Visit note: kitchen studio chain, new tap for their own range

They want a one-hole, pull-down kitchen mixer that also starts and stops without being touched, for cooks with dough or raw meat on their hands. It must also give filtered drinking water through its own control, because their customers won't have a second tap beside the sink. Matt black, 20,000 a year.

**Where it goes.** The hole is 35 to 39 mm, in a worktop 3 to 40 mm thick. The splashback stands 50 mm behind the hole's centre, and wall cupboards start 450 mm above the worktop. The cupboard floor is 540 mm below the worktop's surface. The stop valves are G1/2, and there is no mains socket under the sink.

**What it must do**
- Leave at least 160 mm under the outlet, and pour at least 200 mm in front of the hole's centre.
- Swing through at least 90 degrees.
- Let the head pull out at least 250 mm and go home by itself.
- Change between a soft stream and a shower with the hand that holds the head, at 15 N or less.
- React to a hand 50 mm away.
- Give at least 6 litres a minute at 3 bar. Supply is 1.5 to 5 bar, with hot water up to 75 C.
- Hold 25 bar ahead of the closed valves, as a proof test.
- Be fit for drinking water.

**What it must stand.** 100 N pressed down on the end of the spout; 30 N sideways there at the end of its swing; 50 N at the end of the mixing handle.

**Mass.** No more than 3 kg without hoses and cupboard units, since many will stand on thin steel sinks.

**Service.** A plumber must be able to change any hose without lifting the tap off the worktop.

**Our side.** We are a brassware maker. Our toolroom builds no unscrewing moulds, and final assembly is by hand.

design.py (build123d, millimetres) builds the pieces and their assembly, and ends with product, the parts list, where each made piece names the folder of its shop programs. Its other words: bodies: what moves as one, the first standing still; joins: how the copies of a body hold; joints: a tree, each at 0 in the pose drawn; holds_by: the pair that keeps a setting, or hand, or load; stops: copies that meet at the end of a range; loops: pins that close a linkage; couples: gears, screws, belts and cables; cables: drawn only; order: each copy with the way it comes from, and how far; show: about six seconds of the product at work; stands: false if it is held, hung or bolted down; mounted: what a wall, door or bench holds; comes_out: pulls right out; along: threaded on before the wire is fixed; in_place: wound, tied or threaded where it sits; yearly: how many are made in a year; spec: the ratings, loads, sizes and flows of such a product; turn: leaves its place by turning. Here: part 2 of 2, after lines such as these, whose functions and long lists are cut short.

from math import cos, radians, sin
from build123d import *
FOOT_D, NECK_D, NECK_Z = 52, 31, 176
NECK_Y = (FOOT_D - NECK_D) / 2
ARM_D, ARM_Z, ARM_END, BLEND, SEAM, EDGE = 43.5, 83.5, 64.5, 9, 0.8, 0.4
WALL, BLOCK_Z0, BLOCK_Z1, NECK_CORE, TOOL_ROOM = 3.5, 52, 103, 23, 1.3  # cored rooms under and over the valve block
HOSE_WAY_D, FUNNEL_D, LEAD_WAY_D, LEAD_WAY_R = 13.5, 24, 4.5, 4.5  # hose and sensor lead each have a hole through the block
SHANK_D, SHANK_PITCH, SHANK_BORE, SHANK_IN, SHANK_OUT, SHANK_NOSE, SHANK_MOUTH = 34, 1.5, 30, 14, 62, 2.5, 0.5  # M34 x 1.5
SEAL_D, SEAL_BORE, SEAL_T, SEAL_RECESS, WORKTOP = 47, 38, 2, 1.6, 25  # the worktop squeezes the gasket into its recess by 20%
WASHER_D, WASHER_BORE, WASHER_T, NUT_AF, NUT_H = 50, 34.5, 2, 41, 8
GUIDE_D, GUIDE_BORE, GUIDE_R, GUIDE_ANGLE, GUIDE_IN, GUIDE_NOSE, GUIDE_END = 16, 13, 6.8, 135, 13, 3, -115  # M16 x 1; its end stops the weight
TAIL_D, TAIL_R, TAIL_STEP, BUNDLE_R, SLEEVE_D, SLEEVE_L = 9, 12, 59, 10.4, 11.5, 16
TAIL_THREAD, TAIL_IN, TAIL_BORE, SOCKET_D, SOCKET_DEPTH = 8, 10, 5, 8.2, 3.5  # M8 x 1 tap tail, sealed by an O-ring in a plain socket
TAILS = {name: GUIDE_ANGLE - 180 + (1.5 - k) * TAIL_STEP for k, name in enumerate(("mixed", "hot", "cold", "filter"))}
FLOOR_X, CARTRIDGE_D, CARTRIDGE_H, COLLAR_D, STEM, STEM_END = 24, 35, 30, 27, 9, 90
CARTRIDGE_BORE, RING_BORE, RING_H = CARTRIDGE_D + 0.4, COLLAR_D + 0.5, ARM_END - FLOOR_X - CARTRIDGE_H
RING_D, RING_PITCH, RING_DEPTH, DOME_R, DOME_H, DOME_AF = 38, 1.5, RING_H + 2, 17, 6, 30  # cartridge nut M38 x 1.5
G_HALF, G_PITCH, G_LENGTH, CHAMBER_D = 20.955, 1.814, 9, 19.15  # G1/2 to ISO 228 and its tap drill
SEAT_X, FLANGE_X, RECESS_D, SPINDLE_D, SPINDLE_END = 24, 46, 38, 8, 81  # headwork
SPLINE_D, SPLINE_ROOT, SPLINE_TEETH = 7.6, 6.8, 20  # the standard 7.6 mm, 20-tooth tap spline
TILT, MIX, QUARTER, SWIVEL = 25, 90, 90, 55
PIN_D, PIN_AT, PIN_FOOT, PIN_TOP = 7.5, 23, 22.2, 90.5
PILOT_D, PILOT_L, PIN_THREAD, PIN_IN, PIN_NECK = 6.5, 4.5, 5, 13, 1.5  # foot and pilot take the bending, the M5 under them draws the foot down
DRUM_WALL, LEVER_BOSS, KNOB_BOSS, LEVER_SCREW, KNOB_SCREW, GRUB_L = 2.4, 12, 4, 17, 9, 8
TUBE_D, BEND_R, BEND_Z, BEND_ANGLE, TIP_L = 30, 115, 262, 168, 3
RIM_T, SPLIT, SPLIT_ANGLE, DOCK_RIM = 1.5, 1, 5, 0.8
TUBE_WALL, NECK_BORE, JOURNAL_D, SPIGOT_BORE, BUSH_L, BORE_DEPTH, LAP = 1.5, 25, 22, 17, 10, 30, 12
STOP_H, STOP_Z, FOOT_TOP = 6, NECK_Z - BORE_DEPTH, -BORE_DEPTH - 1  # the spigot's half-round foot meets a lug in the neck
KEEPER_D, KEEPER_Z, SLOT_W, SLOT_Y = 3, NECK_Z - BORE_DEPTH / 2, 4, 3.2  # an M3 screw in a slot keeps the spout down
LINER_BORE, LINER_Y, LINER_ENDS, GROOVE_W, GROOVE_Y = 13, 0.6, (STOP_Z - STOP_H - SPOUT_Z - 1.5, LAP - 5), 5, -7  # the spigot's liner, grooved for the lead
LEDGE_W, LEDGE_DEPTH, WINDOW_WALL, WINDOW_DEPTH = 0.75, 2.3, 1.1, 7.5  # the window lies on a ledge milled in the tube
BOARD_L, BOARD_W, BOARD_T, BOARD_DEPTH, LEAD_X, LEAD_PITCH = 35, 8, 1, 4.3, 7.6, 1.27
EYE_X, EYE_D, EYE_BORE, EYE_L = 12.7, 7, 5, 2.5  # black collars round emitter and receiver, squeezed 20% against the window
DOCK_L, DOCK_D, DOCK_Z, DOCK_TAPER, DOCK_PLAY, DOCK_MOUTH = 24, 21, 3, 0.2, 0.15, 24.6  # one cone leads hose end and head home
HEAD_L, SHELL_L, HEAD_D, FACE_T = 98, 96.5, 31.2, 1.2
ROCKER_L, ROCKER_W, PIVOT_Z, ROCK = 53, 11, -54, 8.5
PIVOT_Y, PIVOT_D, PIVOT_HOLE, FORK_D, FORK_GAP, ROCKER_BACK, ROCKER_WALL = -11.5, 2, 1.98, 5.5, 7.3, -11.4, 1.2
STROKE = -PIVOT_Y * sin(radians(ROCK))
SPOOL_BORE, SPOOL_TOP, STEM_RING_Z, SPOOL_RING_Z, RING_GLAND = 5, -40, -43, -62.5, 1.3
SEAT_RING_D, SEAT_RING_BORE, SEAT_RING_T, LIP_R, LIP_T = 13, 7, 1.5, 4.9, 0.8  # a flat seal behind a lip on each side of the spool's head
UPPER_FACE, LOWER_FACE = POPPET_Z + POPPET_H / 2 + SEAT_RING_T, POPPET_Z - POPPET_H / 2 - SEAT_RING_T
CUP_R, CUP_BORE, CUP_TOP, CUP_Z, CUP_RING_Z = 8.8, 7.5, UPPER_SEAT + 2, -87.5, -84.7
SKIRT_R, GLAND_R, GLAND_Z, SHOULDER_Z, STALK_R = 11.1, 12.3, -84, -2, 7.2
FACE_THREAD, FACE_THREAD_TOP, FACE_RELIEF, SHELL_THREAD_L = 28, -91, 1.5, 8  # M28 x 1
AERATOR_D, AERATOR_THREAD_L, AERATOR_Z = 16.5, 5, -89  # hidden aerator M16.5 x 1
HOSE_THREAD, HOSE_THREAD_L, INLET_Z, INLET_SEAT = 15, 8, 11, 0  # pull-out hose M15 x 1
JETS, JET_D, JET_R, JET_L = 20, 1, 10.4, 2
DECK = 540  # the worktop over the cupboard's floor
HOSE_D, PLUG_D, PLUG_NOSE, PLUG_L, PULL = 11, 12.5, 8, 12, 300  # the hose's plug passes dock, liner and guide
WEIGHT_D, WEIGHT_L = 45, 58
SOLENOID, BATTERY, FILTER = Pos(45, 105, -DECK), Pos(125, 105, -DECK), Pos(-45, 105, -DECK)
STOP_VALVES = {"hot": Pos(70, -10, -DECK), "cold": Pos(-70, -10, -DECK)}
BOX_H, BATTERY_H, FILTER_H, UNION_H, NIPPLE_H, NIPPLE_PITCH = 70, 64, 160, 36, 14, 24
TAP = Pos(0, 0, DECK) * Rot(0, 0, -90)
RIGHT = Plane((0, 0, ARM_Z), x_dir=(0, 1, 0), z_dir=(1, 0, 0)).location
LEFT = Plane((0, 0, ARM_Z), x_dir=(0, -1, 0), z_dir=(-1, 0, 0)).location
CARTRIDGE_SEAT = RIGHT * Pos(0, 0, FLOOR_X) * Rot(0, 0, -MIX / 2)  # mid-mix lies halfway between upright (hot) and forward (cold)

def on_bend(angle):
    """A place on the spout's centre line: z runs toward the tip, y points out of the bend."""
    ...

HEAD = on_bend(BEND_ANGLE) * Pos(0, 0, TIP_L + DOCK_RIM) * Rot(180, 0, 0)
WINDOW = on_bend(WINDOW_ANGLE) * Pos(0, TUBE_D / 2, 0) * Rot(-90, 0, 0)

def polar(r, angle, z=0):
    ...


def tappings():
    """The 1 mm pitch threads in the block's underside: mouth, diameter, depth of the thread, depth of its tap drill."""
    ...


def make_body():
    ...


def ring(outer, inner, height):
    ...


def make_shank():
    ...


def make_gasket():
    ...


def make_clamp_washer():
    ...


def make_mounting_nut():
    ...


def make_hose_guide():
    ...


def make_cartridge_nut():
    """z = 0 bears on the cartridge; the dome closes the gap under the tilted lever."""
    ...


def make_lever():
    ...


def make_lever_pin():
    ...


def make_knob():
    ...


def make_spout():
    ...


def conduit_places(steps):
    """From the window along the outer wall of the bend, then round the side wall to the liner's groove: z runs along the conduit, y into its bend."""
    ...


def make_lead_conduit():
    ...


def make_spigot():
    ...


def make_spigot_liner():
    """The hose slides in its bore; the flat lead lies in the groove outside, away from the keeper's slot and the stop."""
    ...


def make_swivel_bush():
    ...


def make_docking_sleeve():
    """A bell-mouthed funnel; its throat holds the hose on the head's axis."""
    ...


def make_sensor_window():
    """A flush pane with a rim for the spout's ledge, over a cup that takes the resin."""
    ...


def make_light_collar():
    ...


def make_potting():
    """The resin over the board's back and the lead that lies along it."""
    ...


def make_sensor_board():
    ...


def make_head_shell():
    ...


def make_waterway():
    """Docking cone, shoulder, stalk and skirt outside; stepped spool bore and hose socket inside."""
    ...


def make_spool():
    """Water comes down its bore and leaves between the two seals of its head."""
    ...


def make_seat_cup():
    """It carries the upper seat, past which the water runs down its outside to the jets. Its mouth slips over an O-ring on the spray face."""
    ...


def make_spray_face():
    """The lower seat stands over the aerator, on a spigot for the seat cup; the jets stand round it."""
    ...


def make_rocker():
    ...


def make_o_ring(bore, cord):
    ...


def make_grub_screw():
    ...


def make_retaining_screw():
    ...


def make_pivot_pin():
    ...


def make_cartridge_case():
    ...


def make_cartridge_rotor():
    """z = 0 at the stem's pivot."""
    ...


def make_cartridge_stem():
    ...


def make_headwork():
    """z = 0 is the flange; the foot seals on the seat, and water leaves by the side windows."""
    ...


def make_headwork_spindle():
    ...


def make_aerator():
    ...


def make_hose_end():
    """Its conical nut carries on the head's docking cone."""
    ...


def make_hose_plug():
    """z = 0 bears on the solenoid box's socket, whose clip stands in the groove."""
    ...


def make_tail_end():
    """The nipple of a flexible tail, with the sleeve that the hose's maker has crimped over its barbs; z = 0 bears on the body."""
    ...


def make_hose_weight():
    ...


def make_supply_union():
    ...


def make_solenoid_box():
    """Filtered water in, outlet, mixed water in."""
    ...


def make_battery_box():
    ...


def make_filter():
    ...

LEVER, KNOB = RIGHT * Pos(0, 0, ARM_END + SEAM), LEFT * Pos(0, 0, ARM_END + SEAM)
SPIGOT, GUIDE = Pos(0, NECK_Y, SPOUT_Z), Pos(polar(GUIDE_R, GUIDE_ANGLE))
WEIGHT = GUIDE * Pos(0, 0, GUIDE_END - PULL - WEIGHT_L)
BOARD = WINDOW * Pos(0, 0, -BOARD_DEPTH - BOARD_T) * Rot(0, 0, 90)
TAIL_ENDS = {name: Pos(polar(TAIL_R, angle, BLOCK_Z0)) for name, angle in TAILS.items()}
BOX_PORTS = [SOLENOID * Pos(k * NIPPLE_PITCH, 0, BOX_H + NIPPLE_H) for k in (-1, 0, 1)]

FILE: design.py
if __name__ == "__main__":
    gasket, grub, union, collar = make_gasket(), make_grub_screw(), make_supply_union(), make_light_collar()
    tail_end, tail_ring, seat_ring = make_tail_end(), make_o_ring(6.5, 1), ring(SEAT_RING_D, SEAT_RING_BORE, SEAT_RING_T)
    assembly = Compound(children=[
        Location() * make_body(),  # Body-1
        *[at * tail_end for at in TAIL_ENDS.values()],  # Tail end
        *[at * Pos(0, 0, 1.8) * tail_ring for at in TAIL_ENDS.values()],  # Tail ring

        GUIDE * Pos(0, 0, BLOCK_Z0 + GUIDE_IN) * make_hose_guide(),  # Hose guide-1
        Location() * make_shank(),  # Shank-1
        *[Pos(0, 0, z - SEAL_T) * gasket for z in (SEAL_RECESS, -WORKTOP)],  # Gasket
        Pos(0, 0, -WORKTOP - SEAL_T - WASHER_T) * make_clamp_washer(),  # Clamp washer-1
        Pos(0, 0, -WORKTOP - SEAL_T - WASHER_T - NUT_H) * make_mounting_nut(),  # Mounting nut-1
        CARTRIDGE_SEAT * make_cartridge_case(),  # Cartridge case-1
        RIGHT * Pos(0, 0, ARM_END) * make_cartridge_rotor(),  # Cartridge rotor-1
        RIGHT * Pos(0, 0, ARM_END) * make_cartridge_stem(),  # Cartridge stem-1
        RIGHT * Pos(0, 0, FLOOR_X + CARTRIDGE_H) * make_cartridge_nut(),  # Cartridge nut-1
        LEVER * make_lever(),  # Lever-1
        LEVER * Pos(0, PIN_FOOT, PIN_AT) * Rot(-90, 0, 0) * make_lever_pin(),  # Lever pin-1
        LEVER * Pos(0, -STEM / 2 - GRUB_L, LEVER_SCREW) * Rot(90, 0, 0) * grub,  # Set screw-1
        LEFT * Pos(0, 0, FLANGE_X) * make_headwork(),  # Headwork-1
        LEFT * Pos(0, 0, FLANGE_X) * make_headwork_spindle(),  # Headwork spindle-1
        KNOB * make_knob(),  # Knob-1
        KNOB * Pos(0, -SPLINE_D / 2 - GRUB_L, KNOB_SCREW) * Rot(90, 0, 0) * grub,  # Set screw-2
        Pos(0, NECK_Y, STOP_Z) * ring(NECK_BORE + 0.05, JOURNAL_D, BUSH_L),  # Lower bearing-1
        Pos(0, NECK_Y, NECK_Z) * Rot(0, 0, SPLIT_ANGLE) * make_swivel_bush(),  # Swivel bush-1
        Pos(0, FOOT_D / 2, KEEPER_Z) * Rot(-90, 0, 0) * make_retaining_screw(),  # Retaining screw-1
        SPIGOT * make_spigot(),  # Spigot-1
        SPIGOT * make_spigot_liner(),  # Spigot liner-1
        Pos(0, NECK_Y, STOP_Z + BUSH_L / 2) * make_o_ring(19.5, 1.5),  # Friction ring-1
        Location() * make_spout(),  # Spout-1
        Location() * make_lead_conduit(),  # Lead conduit-1
        WINDOW * make_sensor_window(),  # Sensor window-1
        BOARD * make_sensor_board(),  # Sensor board-1
        *[BOARD * Pos(x, 0, BOARD_T) * collar for x in (-EYE_X, EYE_X)],  # Light collar
        WINDOW * make_potting(),  # Potting-1
        HEAD * make_docking_sleeve(),  # Docking sleeve-1
        HEAD * make_head_shell(),  # Head shell-1
        HEAD * make_waterway(),  # Waterway-1
        HEAD * make_spool(),  # Spool-1
        HEAD * Pos(0, 0, STEM_RING_Z) * make_o_ring(7, 1.5),  # Stem ring-1
        HEAD * Pos(0, 0, SPOOL_RING_Z) * make_o_ring(8, 1.5),  # Spool ring-1
        *[HEAD * Pos(0, 0, z) * seat_ring for z in (UPPER_FACE - SEAT_RING_T, LOWER_FACE)],  # Seat ring
        HEAD * make_seat_cup(),  # Seat cup-1
        HEAD * Pos(0, 0, CUP_RING_Z) * make_o_ring(12.5, 1.5),  # Cup ring-1
        HEAD * make_spray_face(),  # Spray face-1
        HEAD * Pos(0, 0, GLAND_Z - 1) * make_o_ring(22, 1.5),  # Face ring-1
        HEAD * make_aerator(),  # Aerator-1
        HEAD * Pos(0, 0, AERATOR_Z - 0.4) * make_o_ring(13, 1),  # Aerator ring-1
        HEAD * Pos(0, 0, PIVOT_Z) * make_rocker(),  # Rocker-1
        HEAD * Pos(0, PIVOT_Y, PIVOT_Z) * Rot(0, 90, 0) * make_pivot_pin(),  # Pivot pin-1
        HEAD * Pos(0, 0, INLET_SEAT + 0.6) * make_o_ring(10, 1.5),  # Hose ring-1
        HEAD * make_hose_end(),  # Hose end-1
        WEIGHT * make_hose_weight(),  # Hose weight-1
        BOX_PORTS[1] * make_hose_plug(),  # Hose plug-1
        *[at * union for at in STOP_VALVES.values()],  # Supply union
        SOLENOID * make_solenoid_box(),  # Solenoid box-1
        BATTERY * make_battery_box(),  # Battery box-1
        FILTER * make_filter(),  # Filter-1
    ]).locate(TAP)

BLACK = "#1d2026"


def made(name, material, finish, **more):
    return {name: {"folder": name.lower().replace(" ", "_"), "material": material, "finish": finish, **more}}


def thread(male, d, pitch, start, end):
    return {"male": male, "d": d, "pitch": pitch, "from": start, "to": end}


def along_z(male, d, pitch, start, end):
    return [thread(male, d, pitch, (0, 0, start), (0, 0, end))]


def spot(place, x=0, y=0, z=0):
    return (TAP * place * Pos(x, y, z)).position


def way(place, x=0, y=0, z=1):
    return spot(place, x, y, z) - spot(place)


def put(copies, side, travel=40):
    return {"put": copies.split(", "), "from": side, "travel": travel}


def hose(d, finish, *points):
    """A hose or lead through places, along or against their z; a place is on the tap's body unless another is named."""
    return {"d": d, "finish": finish, "through": [(*(on or ["body"]), spot(place), way(place) * sense) for *on, place, sense in points]}


def fanned(angle):
    """Under the shank a tail or lead bends away from the weight's path."""
    return Pos(polar(WEIGHT_D - 10, angle, GUIDE_END)) * Rot(0, 0, angle) * Rot(0, -35, 0), -1


def tail(name, end):
    """From its sleeve in the body, down the shank, to a port in the cupboard."""
    angle = TAILS[name]
    return hose(TAIL_D, "stainless steel", (TAIL_ENDS[name] * Pos(0, 0, -SLEEVE_L), -1), *[(Pos(polar(BUNDLE_R, angle, z)), -1) for z in (SHANK_IN + 3, -SHANK_OUT)], fanned(angle), (end, -1))

def sensor_core(k, colour, end):
    """Along the board in the resin, through the conduit, down the liner's groove, through its own hole in the block and outside the hose's guide."""
    x = k - 1.5
    return hose(1, colour, ("spout", BOARD * Pos(LEAD_X, x * LEAD_PITCH, 0), -1),
                *[("spout", BOARD * Pos(along, x, -0.6) * Rot(0, 90, 0), 1) for along in (LEAD_X + 2, BOARD_L / 2 + WINDOW_WALL)],
                *[("spout", Pos(-x, 0) * at, 1) for at in conduit_places(4)], *[("spout", SPIGOT * Pos(-x, GROOVE_Y - 0.6, z), -1) for z in LINER_ENDS[::-1]],
                *[(Pos(polar(r, GUIDE_ANGLE, z) + polar(x, GUIDE_ANGLE + 90)), -1) for r, z in ((-LEAD_WAY_R, BLOCK_Z1), (-LEAD_WAY_R, BLOCK_Z0), (-3, SHANK_IN), (-3, -SHANK_OUT - 15))],
                fanned(14 + 2 * x), (end, -1))


ARM, BACK, Z, AXIS, PIVOT = way(RIGHT), way(RIGHT, 1, 0, 0), Vector(0, 0, 1), way(HEAD), spot(RIGHT, z=ARM_END)
FILTER_PORTS = [FILTER * Pos(k * NIPPLE_PITCH / 2, 0, FILTER_H + NIPPLE_H) for k in (-1, 1)]
CARTRIDGE = {"bought": "35 mm ceramic disc mixer cartridge with EPDM base seal", "material": "acetal (POM)", "finish": "#2f5fa8 plastic"}
HEADWORK = {"bought": "G1/2 quarter-turn ceramic valve headwork with EPDM seals", "material": "brass CW617N", "finish": "brass"}
EPDM = {"material": "rubber EPDM", "finish": "black rubber"}
STAINLESS = {"material": "stainless steel 304", "finish": "stainless steel"}

product = {
    "name": "Touchless pull-down kitchen mixer with filtered water",
    "yearly": 20000,
    "pieces": {
        **made("Body", "brass CC754S", BLACK + " paint", threads=[
            thread(False, SHANK_D, SHANK_PITCH, (0, 0, SEAL_RECESS), (0, 0, SHANK_IN - SHANK_NOSE)),
            thread(False, RING_D, RING_PITCH, (ARM_END - RING_DEPTH, 0, ARM_Z), (ARM_END, 0, ARM_Z)),
            *[thread(False, d, 1, mouth, mouth + Z * depth) for mouth, d, depth, _ in tappings()]]),
        **made("Hose guide", "acetal (POM)", "black plastic", threads=along_z(True, GUIDE_D, 1, -GUIDE_IN - 2, -GUIDE_NOSE)),  # turned, not moulded
        **made("Shank", "brass CW617N", "brass", threads=along_z(True, SHANK_D, SHANK_PITCH, -SHANK_OUT, SHANK_IN - SHANK_NOSE - 0.5)),
        **made("Gasket", "rubber EPDM", "black rubber"),
        **made("Clamp washer", "stainless steel 304", "stainless steel"),
        **made("Mounting nut", "brass C360", "brass", threads=along_z(False, SHANK_D, SHANK_PITCH, 0, NUT_H)),
        **made("Cartridge nut", "brass C360", BLACK + " paint", threads=along_z(True, RING_D, RING_PITCH, 0, RING_H)),

        **made("Lever", "zinc", BLACK + " paint", threads=[thread(False, PIN_THREAD, 0.8, (0, PIN_FOOT - PILOT_L, PIN_AT), (0, PIN_FOOT - PIN_IN, PIN_AT))]),
        **made("Lever pin", "brass C260", BLACK + " paint", threads=along_z(True, PIN_THREAD, 0.8, -PIN_IN, -PILOT_L - PIN_NECK)),
        **made("Knob", "zinc", BLACK + " paint"),
        **made("Spout", "brass C260", BLACK + " paint"),
        **made("Lead conduit", "brass C260", "brass"),
        **made("Spigot", "brass CW617N", "brass"),
        **made("Spigot liner", "acetal (POM)", "black plastic"),
        **made("Swivel bush", "acetal (POM)", BLACK + " plastic"),
        **made("Docking sleeve", "acetal (POM)", "black plastic"),
        **made("Sensor window", "PC", "#262b38 plastic"),  # dyed to pass only deep red and infrared
        **made("Light collar", "rubber EPDM", "black rubber"),
        **made("Sensor board", "FR4", "black"),
        **made("Head shell", "ABS", BLACK + " paint", threads=along_z(False, FACE_THREAD, 1, -SHELL_L, SHELL_THREAD_L - SHELL_L)),
        **made("Waterway", "acetal (POM)", "black plastic"),
        **made("Spool", "brass CW617N", "brass"),
        **made("Seat cup", "acetal (POM)", "black plastic"),
        **made("Spray face", "acetal (POM)", BLACK + " plastic", threads=along_z(True, FACE_THREAD, 1, FACE_T + FACE_RELIEF - HEAD_L, FACE_THREAD_TOP + 0.7)),
        **made("Rocker", "ABS", BLACK + " plastic"),
        "Cartridge case": CARTRIDGE, "Cartridge rotor": CARTRIDGE, "Cartridge stem": CARTRIDGE,
        "Headwork": {**HEADWORK, "threads": along_z(True, G_HALF, G_PITCH, 0, 2 - G_LENGTH)}, "Headwork spindle": HEADWORK,
        "Set screw": {"bought": "ISO4026 M4x8", **STAINLESS},
        "Retaining screw": {"bought": "ISO7380 M3x6", "material": "stainless steel 304", "finish": "blackened steel"},
        "Pivot pin": {"bought": "knurled pin 2 x 11", **STAINLESS},
        "Lower bearing": {"bought": "plastic sleeve bearing 22 x 25 x 10", "material": "acetal (POM)", "finish": "black plastic"},
        "Friction ring": {"bought": "ORING 19.5x1.5", **EPDM},
        "Tail ring": {"bought": "ORING 6.5x1", **EPDM},
        "Stem ring": {"bought": "ORING 7x1.5", **EPDM},  # fitted with silicone grease, like every ring in the head
        "Spool ring": {"bought": "ORING 8x1.5", **EPDM},
        "Seat ring": {"bought": "flat sealing washer 7 x 13 x 1.5", **EPDM},
        "Cup ring": {"bought": "ORING 12.5x1.5", **EPDM},
        "Potting": {"bought": "black flexible polyurethane potting resin", "material": "TPU", "finish": "black plastic"},
        "Face ring": {"bought": "ORING 22x1.5", **EPDM},
        "Aerator ring": {"bought": "ORING 13x1", **EPDM},
        "Hose ring": {"bought": "ORING 10x1.5", **EPDM},
        "Aerator": {"bought": "aerator insert M16.5 x 1, regulated to 7 l/min", "material": "acetal (POM)", "finish": "dark grey plastic", "threads": along_z(True, AERATOR_D, 1, -HEAD_L, 4 - HEAD_L)},
        "Hose end": {"bought": "pull-out hose 1.5 m, its conical M15 x 1 end", "material": "brass CW617N", "finish": "brass", "threads": along_z(True, HOSE_THREAD, 1, INLET_Z - 7, INLET_Z)},
        "Hose plug": {"bought": "quick-connect plug 8 mm with O-ring, crimped on the pull-out hose", "material": "brass CW617N", "finish": "brass"},
        "Hose weight": {"bought": "clamp-on hose weight 600 g", "material": "cast iron", "finish": "black plastic", "grams": 600},
        "Tail end": {"bought": "braided flexible tap tail DN6, M8 x 1 to G3/8, its M8 end", "material": "brass CW617N", "finish": "chrome", "threads": along_z(True, TAIL_THREAD, 1, SOCKET_DEPTH, TAIL_IN)},
        "Supply union": {"bought": "G1/2 to G3/8 hose adaptor with washer, strainer and check valve", "material": "brass CW617N", "finish": "chrome", "threads": along_z(False, G_HALF, G_PITCH, 0, 10)},
        "Solenoid box": {"bought": "latching solenoid valve 6 V 2 W in its box, with a by-pass inlet behind a check valve", "material": "PP", "finish": "dark grey plastic", "grams": 220},
        "Battery box": {"bought": "sealed battery box with 4 AA cells, 6 V, polarity-keyed contacts and a 0.5 A resettable fuse", "material": "ABS", "finish": "black plastic", "grams": 140},
        "Filter": {"bought": "under-sink carbon water filter with a 2.5 l/min flow regulator", "material": "PP", "finish": "white plastic", "grams": 450},
    },
    "bodies": {
        "body": ["Body-1"],
        "rotor": ["Cartridge rotor-1"],
        "lever": ["Cartridge stem-1", "Lever-1", "Lever pin-1", "Set screw-1"],
        "knob": ["Headwork spindle-1", "Knob-1", "Set screw-2"],
        "spout": ["Spout-1", "Lead conduit-1", "Spigot-1", "Spigot liner-1", "Friction ring-1", "Sensor window-1", "Sensor board-1", "Light collar-1", "Light collar-2", "Potting-1", "Docking sleeve-1"],
        "head": ["Head shell-1", "Waterway-1", "Seat cup-1", "Cup ring-1", "Spray face-1", "Face ring-1", "Aerator-1", "Aerator ring-1", "Hose ring-1", "Hose end-1"],
        "rocker": ["Rocker-1", "Pivot pin-1"],
        "spool": ["Spool-1", "Stem ring-1", "Spool ring-1", "Seat ring-1", "Seat ring-2"],
        "weight": ["Hose weight-1"],
    },
    "joins": [
        *[(screw, host, "glue") for screw, host in [("Shank-1", "Body-1"), ("Retaining screw-1", "Body-1"), ("Lever pin-1", "Lever-1"),
                                                    ("Set screw-1", "Lever-1"), ("Set screw-2", "Knob-1")]],  # screwed in with thread locker
        ("Lower bearing-1", "Body-1", "press"),
        ("Spigot-1", "Spout-1", "solder"),  # silver-soldered by torch, before the spout is coated
        ("Lead conduit-1", "Spout-1", "solder"),  # likewise at both its ends, through the window's opening and the open foot
        ("Docking sleeve-1", "Spout-1", "snap"),
        ("Spigot liner-1", "Spigot-1", "snap"),
        ("Sensor window-1", "Spout-1", "glue"),  # bedded on its ledge in silicone, which can be cut to change the sensor
        ("Pivot pin-1", "Rocker-1", "press"),  # the sides of the shell's opening also keep it
        ("Pivot pin-1", "Waterway-1", "snap"),
        *[(f"Light collar-{k}", "Sensor board-1", "glue") for k in (1, 2)],  # so that no resin creeps under them
        ("Potting-1", "Sensor window-1", "glue"),
        ("Hose plug-1", "Solenoid box-1", "snap"),
    ],
    "joints": [
        {"name": "mix", "type": "hinge", "on": "body", "moves": "rotor", "at": PIVOT, "axis": ARM, "range": (0, MIX), "holds_by": ("Cartridge case-1", "Cartridge rotor-1")},
        {"name": "flow", "type": "hinge", "on": "rotor", "moves": "lever", "at": PIVOT, "axis": BACK, "range": (0, TILT), "holds_by": ("Cartridge rotor-1", "Cartridge stem-1")},
        {"name": "filter", "type": "hinge", "on": "body", "moves": "knob", "at": spot(KNOB), "axis": ARM, "range": (0, QUARTER), "holds_by": ("Headwork-1", "Headwork spindle-1")},
        {"name": "swivel", "type": "hinge", "on": "body", "moves": "spout", "at": spot(SPIGOT), "axis": Z, "range": (-SWIVEL, SWIVEL), "holds_by": ("Friction ring-1", "Lower bearing-1")},
        {"name": "pull", "type": "slide", "on": "spout", "moves": "head", "at": spot(HEAD), "axis": -AXIS, "range": (0, PULL), "comes_out": True},  # out of its dock the head moves freely on its hose
        {"name": "rock", "type": "hinge", "on": "head", "moves": "rocker", "at": spot(HEAD, 0, PIVOT_Y, PIVOT_Z), "axis": -ARM, "range": (0, ROCK), "holds_by": ("Stem ring-1", "Waterway-1")},
        {"name": "divert", "type": "slide", "on": "head", "moves": "spool", "at": spot(HEAD, z=PIVOT_Z), "axis": -AXIS, "range": (0, STROKE), "holds_by": ("Stem ring-1", "Waterway-1")},  # the water also presses it on either seat
        {"name": "weight", "type": "cord", "on": "body", "moves": "weight", "at": spot(WEIGHT, z=WEIGHT_L + PULL + 1), "axis": -Z, "range": (-PULL, 0)},
    ],
    "stops": [{"joint": "swivel", "at": at, "between": ("Spigot-1", "Body-1")} for at in (-SWIVEL, SWIVEL)] + [
        {"joint": "pull", "at": 0, "between": ("Head shell-1", "Docking sleeve-1")},
        {"joint": "pull", "at": PULL, "between": ("Hose weight-1", "Hose guide-1")},
        {"joint": "divert", "at": 0, "between": ("Seat ring-1", "Seat cup-1")},
        {"joint": "divert", "at": STROKE, "between": ("Seat ring-2", "Spray face-1")}],
    "loops": [{"between": ("spool", "rocker"), "type": "slot", "at": spot(HEAD, z=PIVOT_Z), "axis": ARM, "along": way(HEAD, 0, 1, 0)}],
    "couples": [{"follows": "weight", "drive": "pull", "ratio": -1, "cable": True}],
    "cables": [
        hose(HOSE_D, "dark grey plastic", (BOX_PORTS[1] * Pos(0, 0, PLUG_L), 1), (BOX_PORTS[1] * Pos(0, 0, 80), 1), (Pos(15, 55, 160 - DECK), -1), (Pos(15, 55, 50 - DECK), -1), ("weight", WEIGHT, 1)),
        hose(HOSE_D, "dark grey plastic", ("weight", WEIGHT * Pos(0, 0, WEIGHT_L), 1), *[(GUIDE * Pos(0, 0, z), 1) for z in (GUIDE_END + 1, BLOCK_Z0, BLOCK_Z1 - 7)],
             *[("spout", SPIGOT * Pos(0, LINER_Y, z), 1) for z in LINER_ENDS], *[("spout", on_bend(a) * Pos(0, -7, 0), 1) for a in range(0, 121, 30)], ("head", HEAD * Pos(0, 0, DOCK_L), -1)),
        *[tail(name, at * Pos(0, 0, UNION_H)) for name, at in STOP_VALVES.items()],  # the tails end in G3/8 nuts
        tail("mixed", BOX_PORTS[2]), tail("filter", FILTER_PORTS[0]),
        hose(TAIL_D, "stainless steel", (FILTER_PORTS[1], 1), (BOX_PORTS[0] * Pos(0, 0, 90), -1), (BOX_PORTS[0], -1)),
        # The next four are the cores of one flat lead, 1 x 4 mm. It is drawn in with a wire, bedded in silicone in both mouths of the conduit, and then gets its plugs
        *[sensor_core(k, colour, BATTERY * Pos(k - 1.5, 0, BATTERY_H)) for k, colour in ((0, "red plastic"), (3, "black plastic"))],  # plus, minus
        *[sensor_core(k, "blue plastic", SOLENOID * Pos(1.5 * NIPPLE_PITCH, 2 * k - 3, BOX_H)) for k in (1, 2)],  # the coil's two ends
    ],
    "order": [
        {"put": ["Body-1"]},
        put("Shank-1", -Z),
        *[step for k, angle in enumerate(TAILS.values(), 1) for step in (  # each tail goes up through the shank, and is screwed in by turning its hose
            {"group": f"tail {k}", "steps": [{"put": [f"Tail end-{k}"]}, put(f"Tail ring-{k}", Z, 15)]},
            {"put": [f"@tail {k}"], "path": [-Z * (SLEEVE_L + 0.3), way(Pos(), *polar(-3.2, angle)), -Z * 120]})],
        put("Hose guide-1", -Z, 140),
        {"group": "cartridge", "steps": [{"put": ["Cartridge case-1", "Cartridge rotor-1", "Cartridge stem-1"]}]},
        put("@cartridge", ARM, 50), put("Cartridge nut-1", ARM),
        put("Headwork-1, Headwork spindle-1", -ARM, 50),
        put("Lever-1", ARM), put("Lever pin-1", Z), put("Knob-1", -ARM), put("Set screw-1, Set screw-2", -Z, 25),
        put("Lower bearing-1", Z), put("Swivel bush-1", Z),
        {"group": "spout", "steps": [
            {"put": ["Spout-1"]}, {**put("Lead conduit-1", -AXIS), "turn": {"at": spot(on_bend(0), y=-BEND_R), "axis": way(Pos(), 1, 0, 0), "angle": 190}},  # swung in from the tip
            put("Spigot-1", -Z), put("Friction ring-1", -Z),
            {"group": "sensor", "steps": [{"put": ["Sensor board-1"]}, put("Light collar-1, Light collar-2", way(WINDOW)), put("Sensor window-1", way(WINDOW)), {"put": ["Potting-1"], "in_place": "poured"}]},
            put("@sensor", way(WINDOW)), put("Spigot liner-1", -Z, 60), put("Docking sleeve-1", -AXIS)]},
        put("@spout", Z), put("Retaining screw-1", BACK),
        {"group": "head", "steps": [
            {"put": ["Waterway-1"]}, put("Face ring-1", -AXIS), put("Head shell-1", AXIS, 120),
            {"group": "diverter", "steps": [
                {"put": ["Spool-1"]}, put("Seat ring-1", AXIS, 45), put("Seat ring-2", -AXIS), put("Seat cup-1", AXIS, 55), put("Spool ring-1", AXIS), put("Stem ring-1", AXIS)]},
            put("@diverter", -AXIS, 65),
            {"group": "face", "steps": [{"put": ["Spray face-1"]}, put("Cup ring-1", AXIS), put("Aerator ring-1", -AXIS), put("Aerator-1", -AXIS)]},
            put("@face", -AXIS),
            {"group": "rocker", "steps": [{"put": ["Rocker-1"]}, put("Pivot pin-1", ARM)]},
            put("@rocker", way(HEAD, 0, -1, 0)), put("Hose ring-1", AXIS), put("Hose end-1", AXIS)]},
        put("@head", -AXIS),  # its hose is threaded down spout and guide first, plug leading
        # On site. The worktop between the gaskets, which the nut draws up against, is no piece of the tap
        put("Gasket-1", -Z, 130), put("Gasket-2", -Z, 100), put("Clamp washer-1", -Z, 100), put("Mounting nut-1", -Z, 100),
        put("Hose weight-1", -Z),  # two halves screwed round the hose
        put("Supply union-1, Supply union-2, Solenoid box-1, Battery box-1, Filter-1", BACK),
        put("Hose plug-1", Z),
    ],
    "show": [
        {"move": {"mix": 45}, "seconds": 0.7}, {"move": {"flow": TILT}, "seconds": 0.6}, {"light": True, "seconds": 0.4},
        {"move": {"swivel": -40}, "seconds": 0.8}, {"move": {"pull": 160}, "seconds": 1}, {"move": {"rock": ROCK}, "seconds": 0.4},
        {"move": {"pull": 0, "rock": 0}, "seconds": 0.8}, {"move": {"swivel": 0, "flow": 0}, "seconds": 0.7}, {"move": {"filter": QUARTER}, "seconds": 0.7}],
    "spec": {
        "volts": 6,
        "mates": [("Shank-1", "M34x1.5"), ("Supply union-1", "G1/2"), ("Supply union-2", "G1/2")],
        "loads": [{"in": "Tail end-2", "bar": 25}, {"in": "Tail end-3", "bar": 25}],  # proof pressure ahead of the valves
        "flows": [
            *[{"of": "water", "bar": 5, "in": spot(TAIL_ENDS[source], z=-SLEEVE_L / 2), "out": spot(TAIL_ENDS[outlet], z=-SLEEVE_L / 2), "open": opened, "shut": shut, "bore": bore}
              for source, outlet, opened, shut, bore in [("hot", "mixed", {"flow": TILT}, {"flow": 0}, 5), ("cold", "mixed", {"flow": TILT, "mix": MIX}, {"flow": 0}, 5),
                                                         ("cold", "filter", {"filter": QUARTER}, {"filter": 0}, 3)]],
            {"of": "water", "bar": 5, "in": spot(HEAD, z=INLET_Z), "out": spot(HEAD, z=AERATOR_Z - 3), "open": {"rock": 0}, "shut": {"rock": ROCK}},
            {"of": "water", "bar": 5, "in": spot(HEAD, z=INLET_Z), "out": spot(HEAD, JET_R, 0, 4 - HEAD_L), "open": {"rock": ROCK}, "shut": {"rock": 0}}],
    },
    "stands": False,
    "mounted": ["Body-1", "Gasket-1", "Gasket-2"],
}
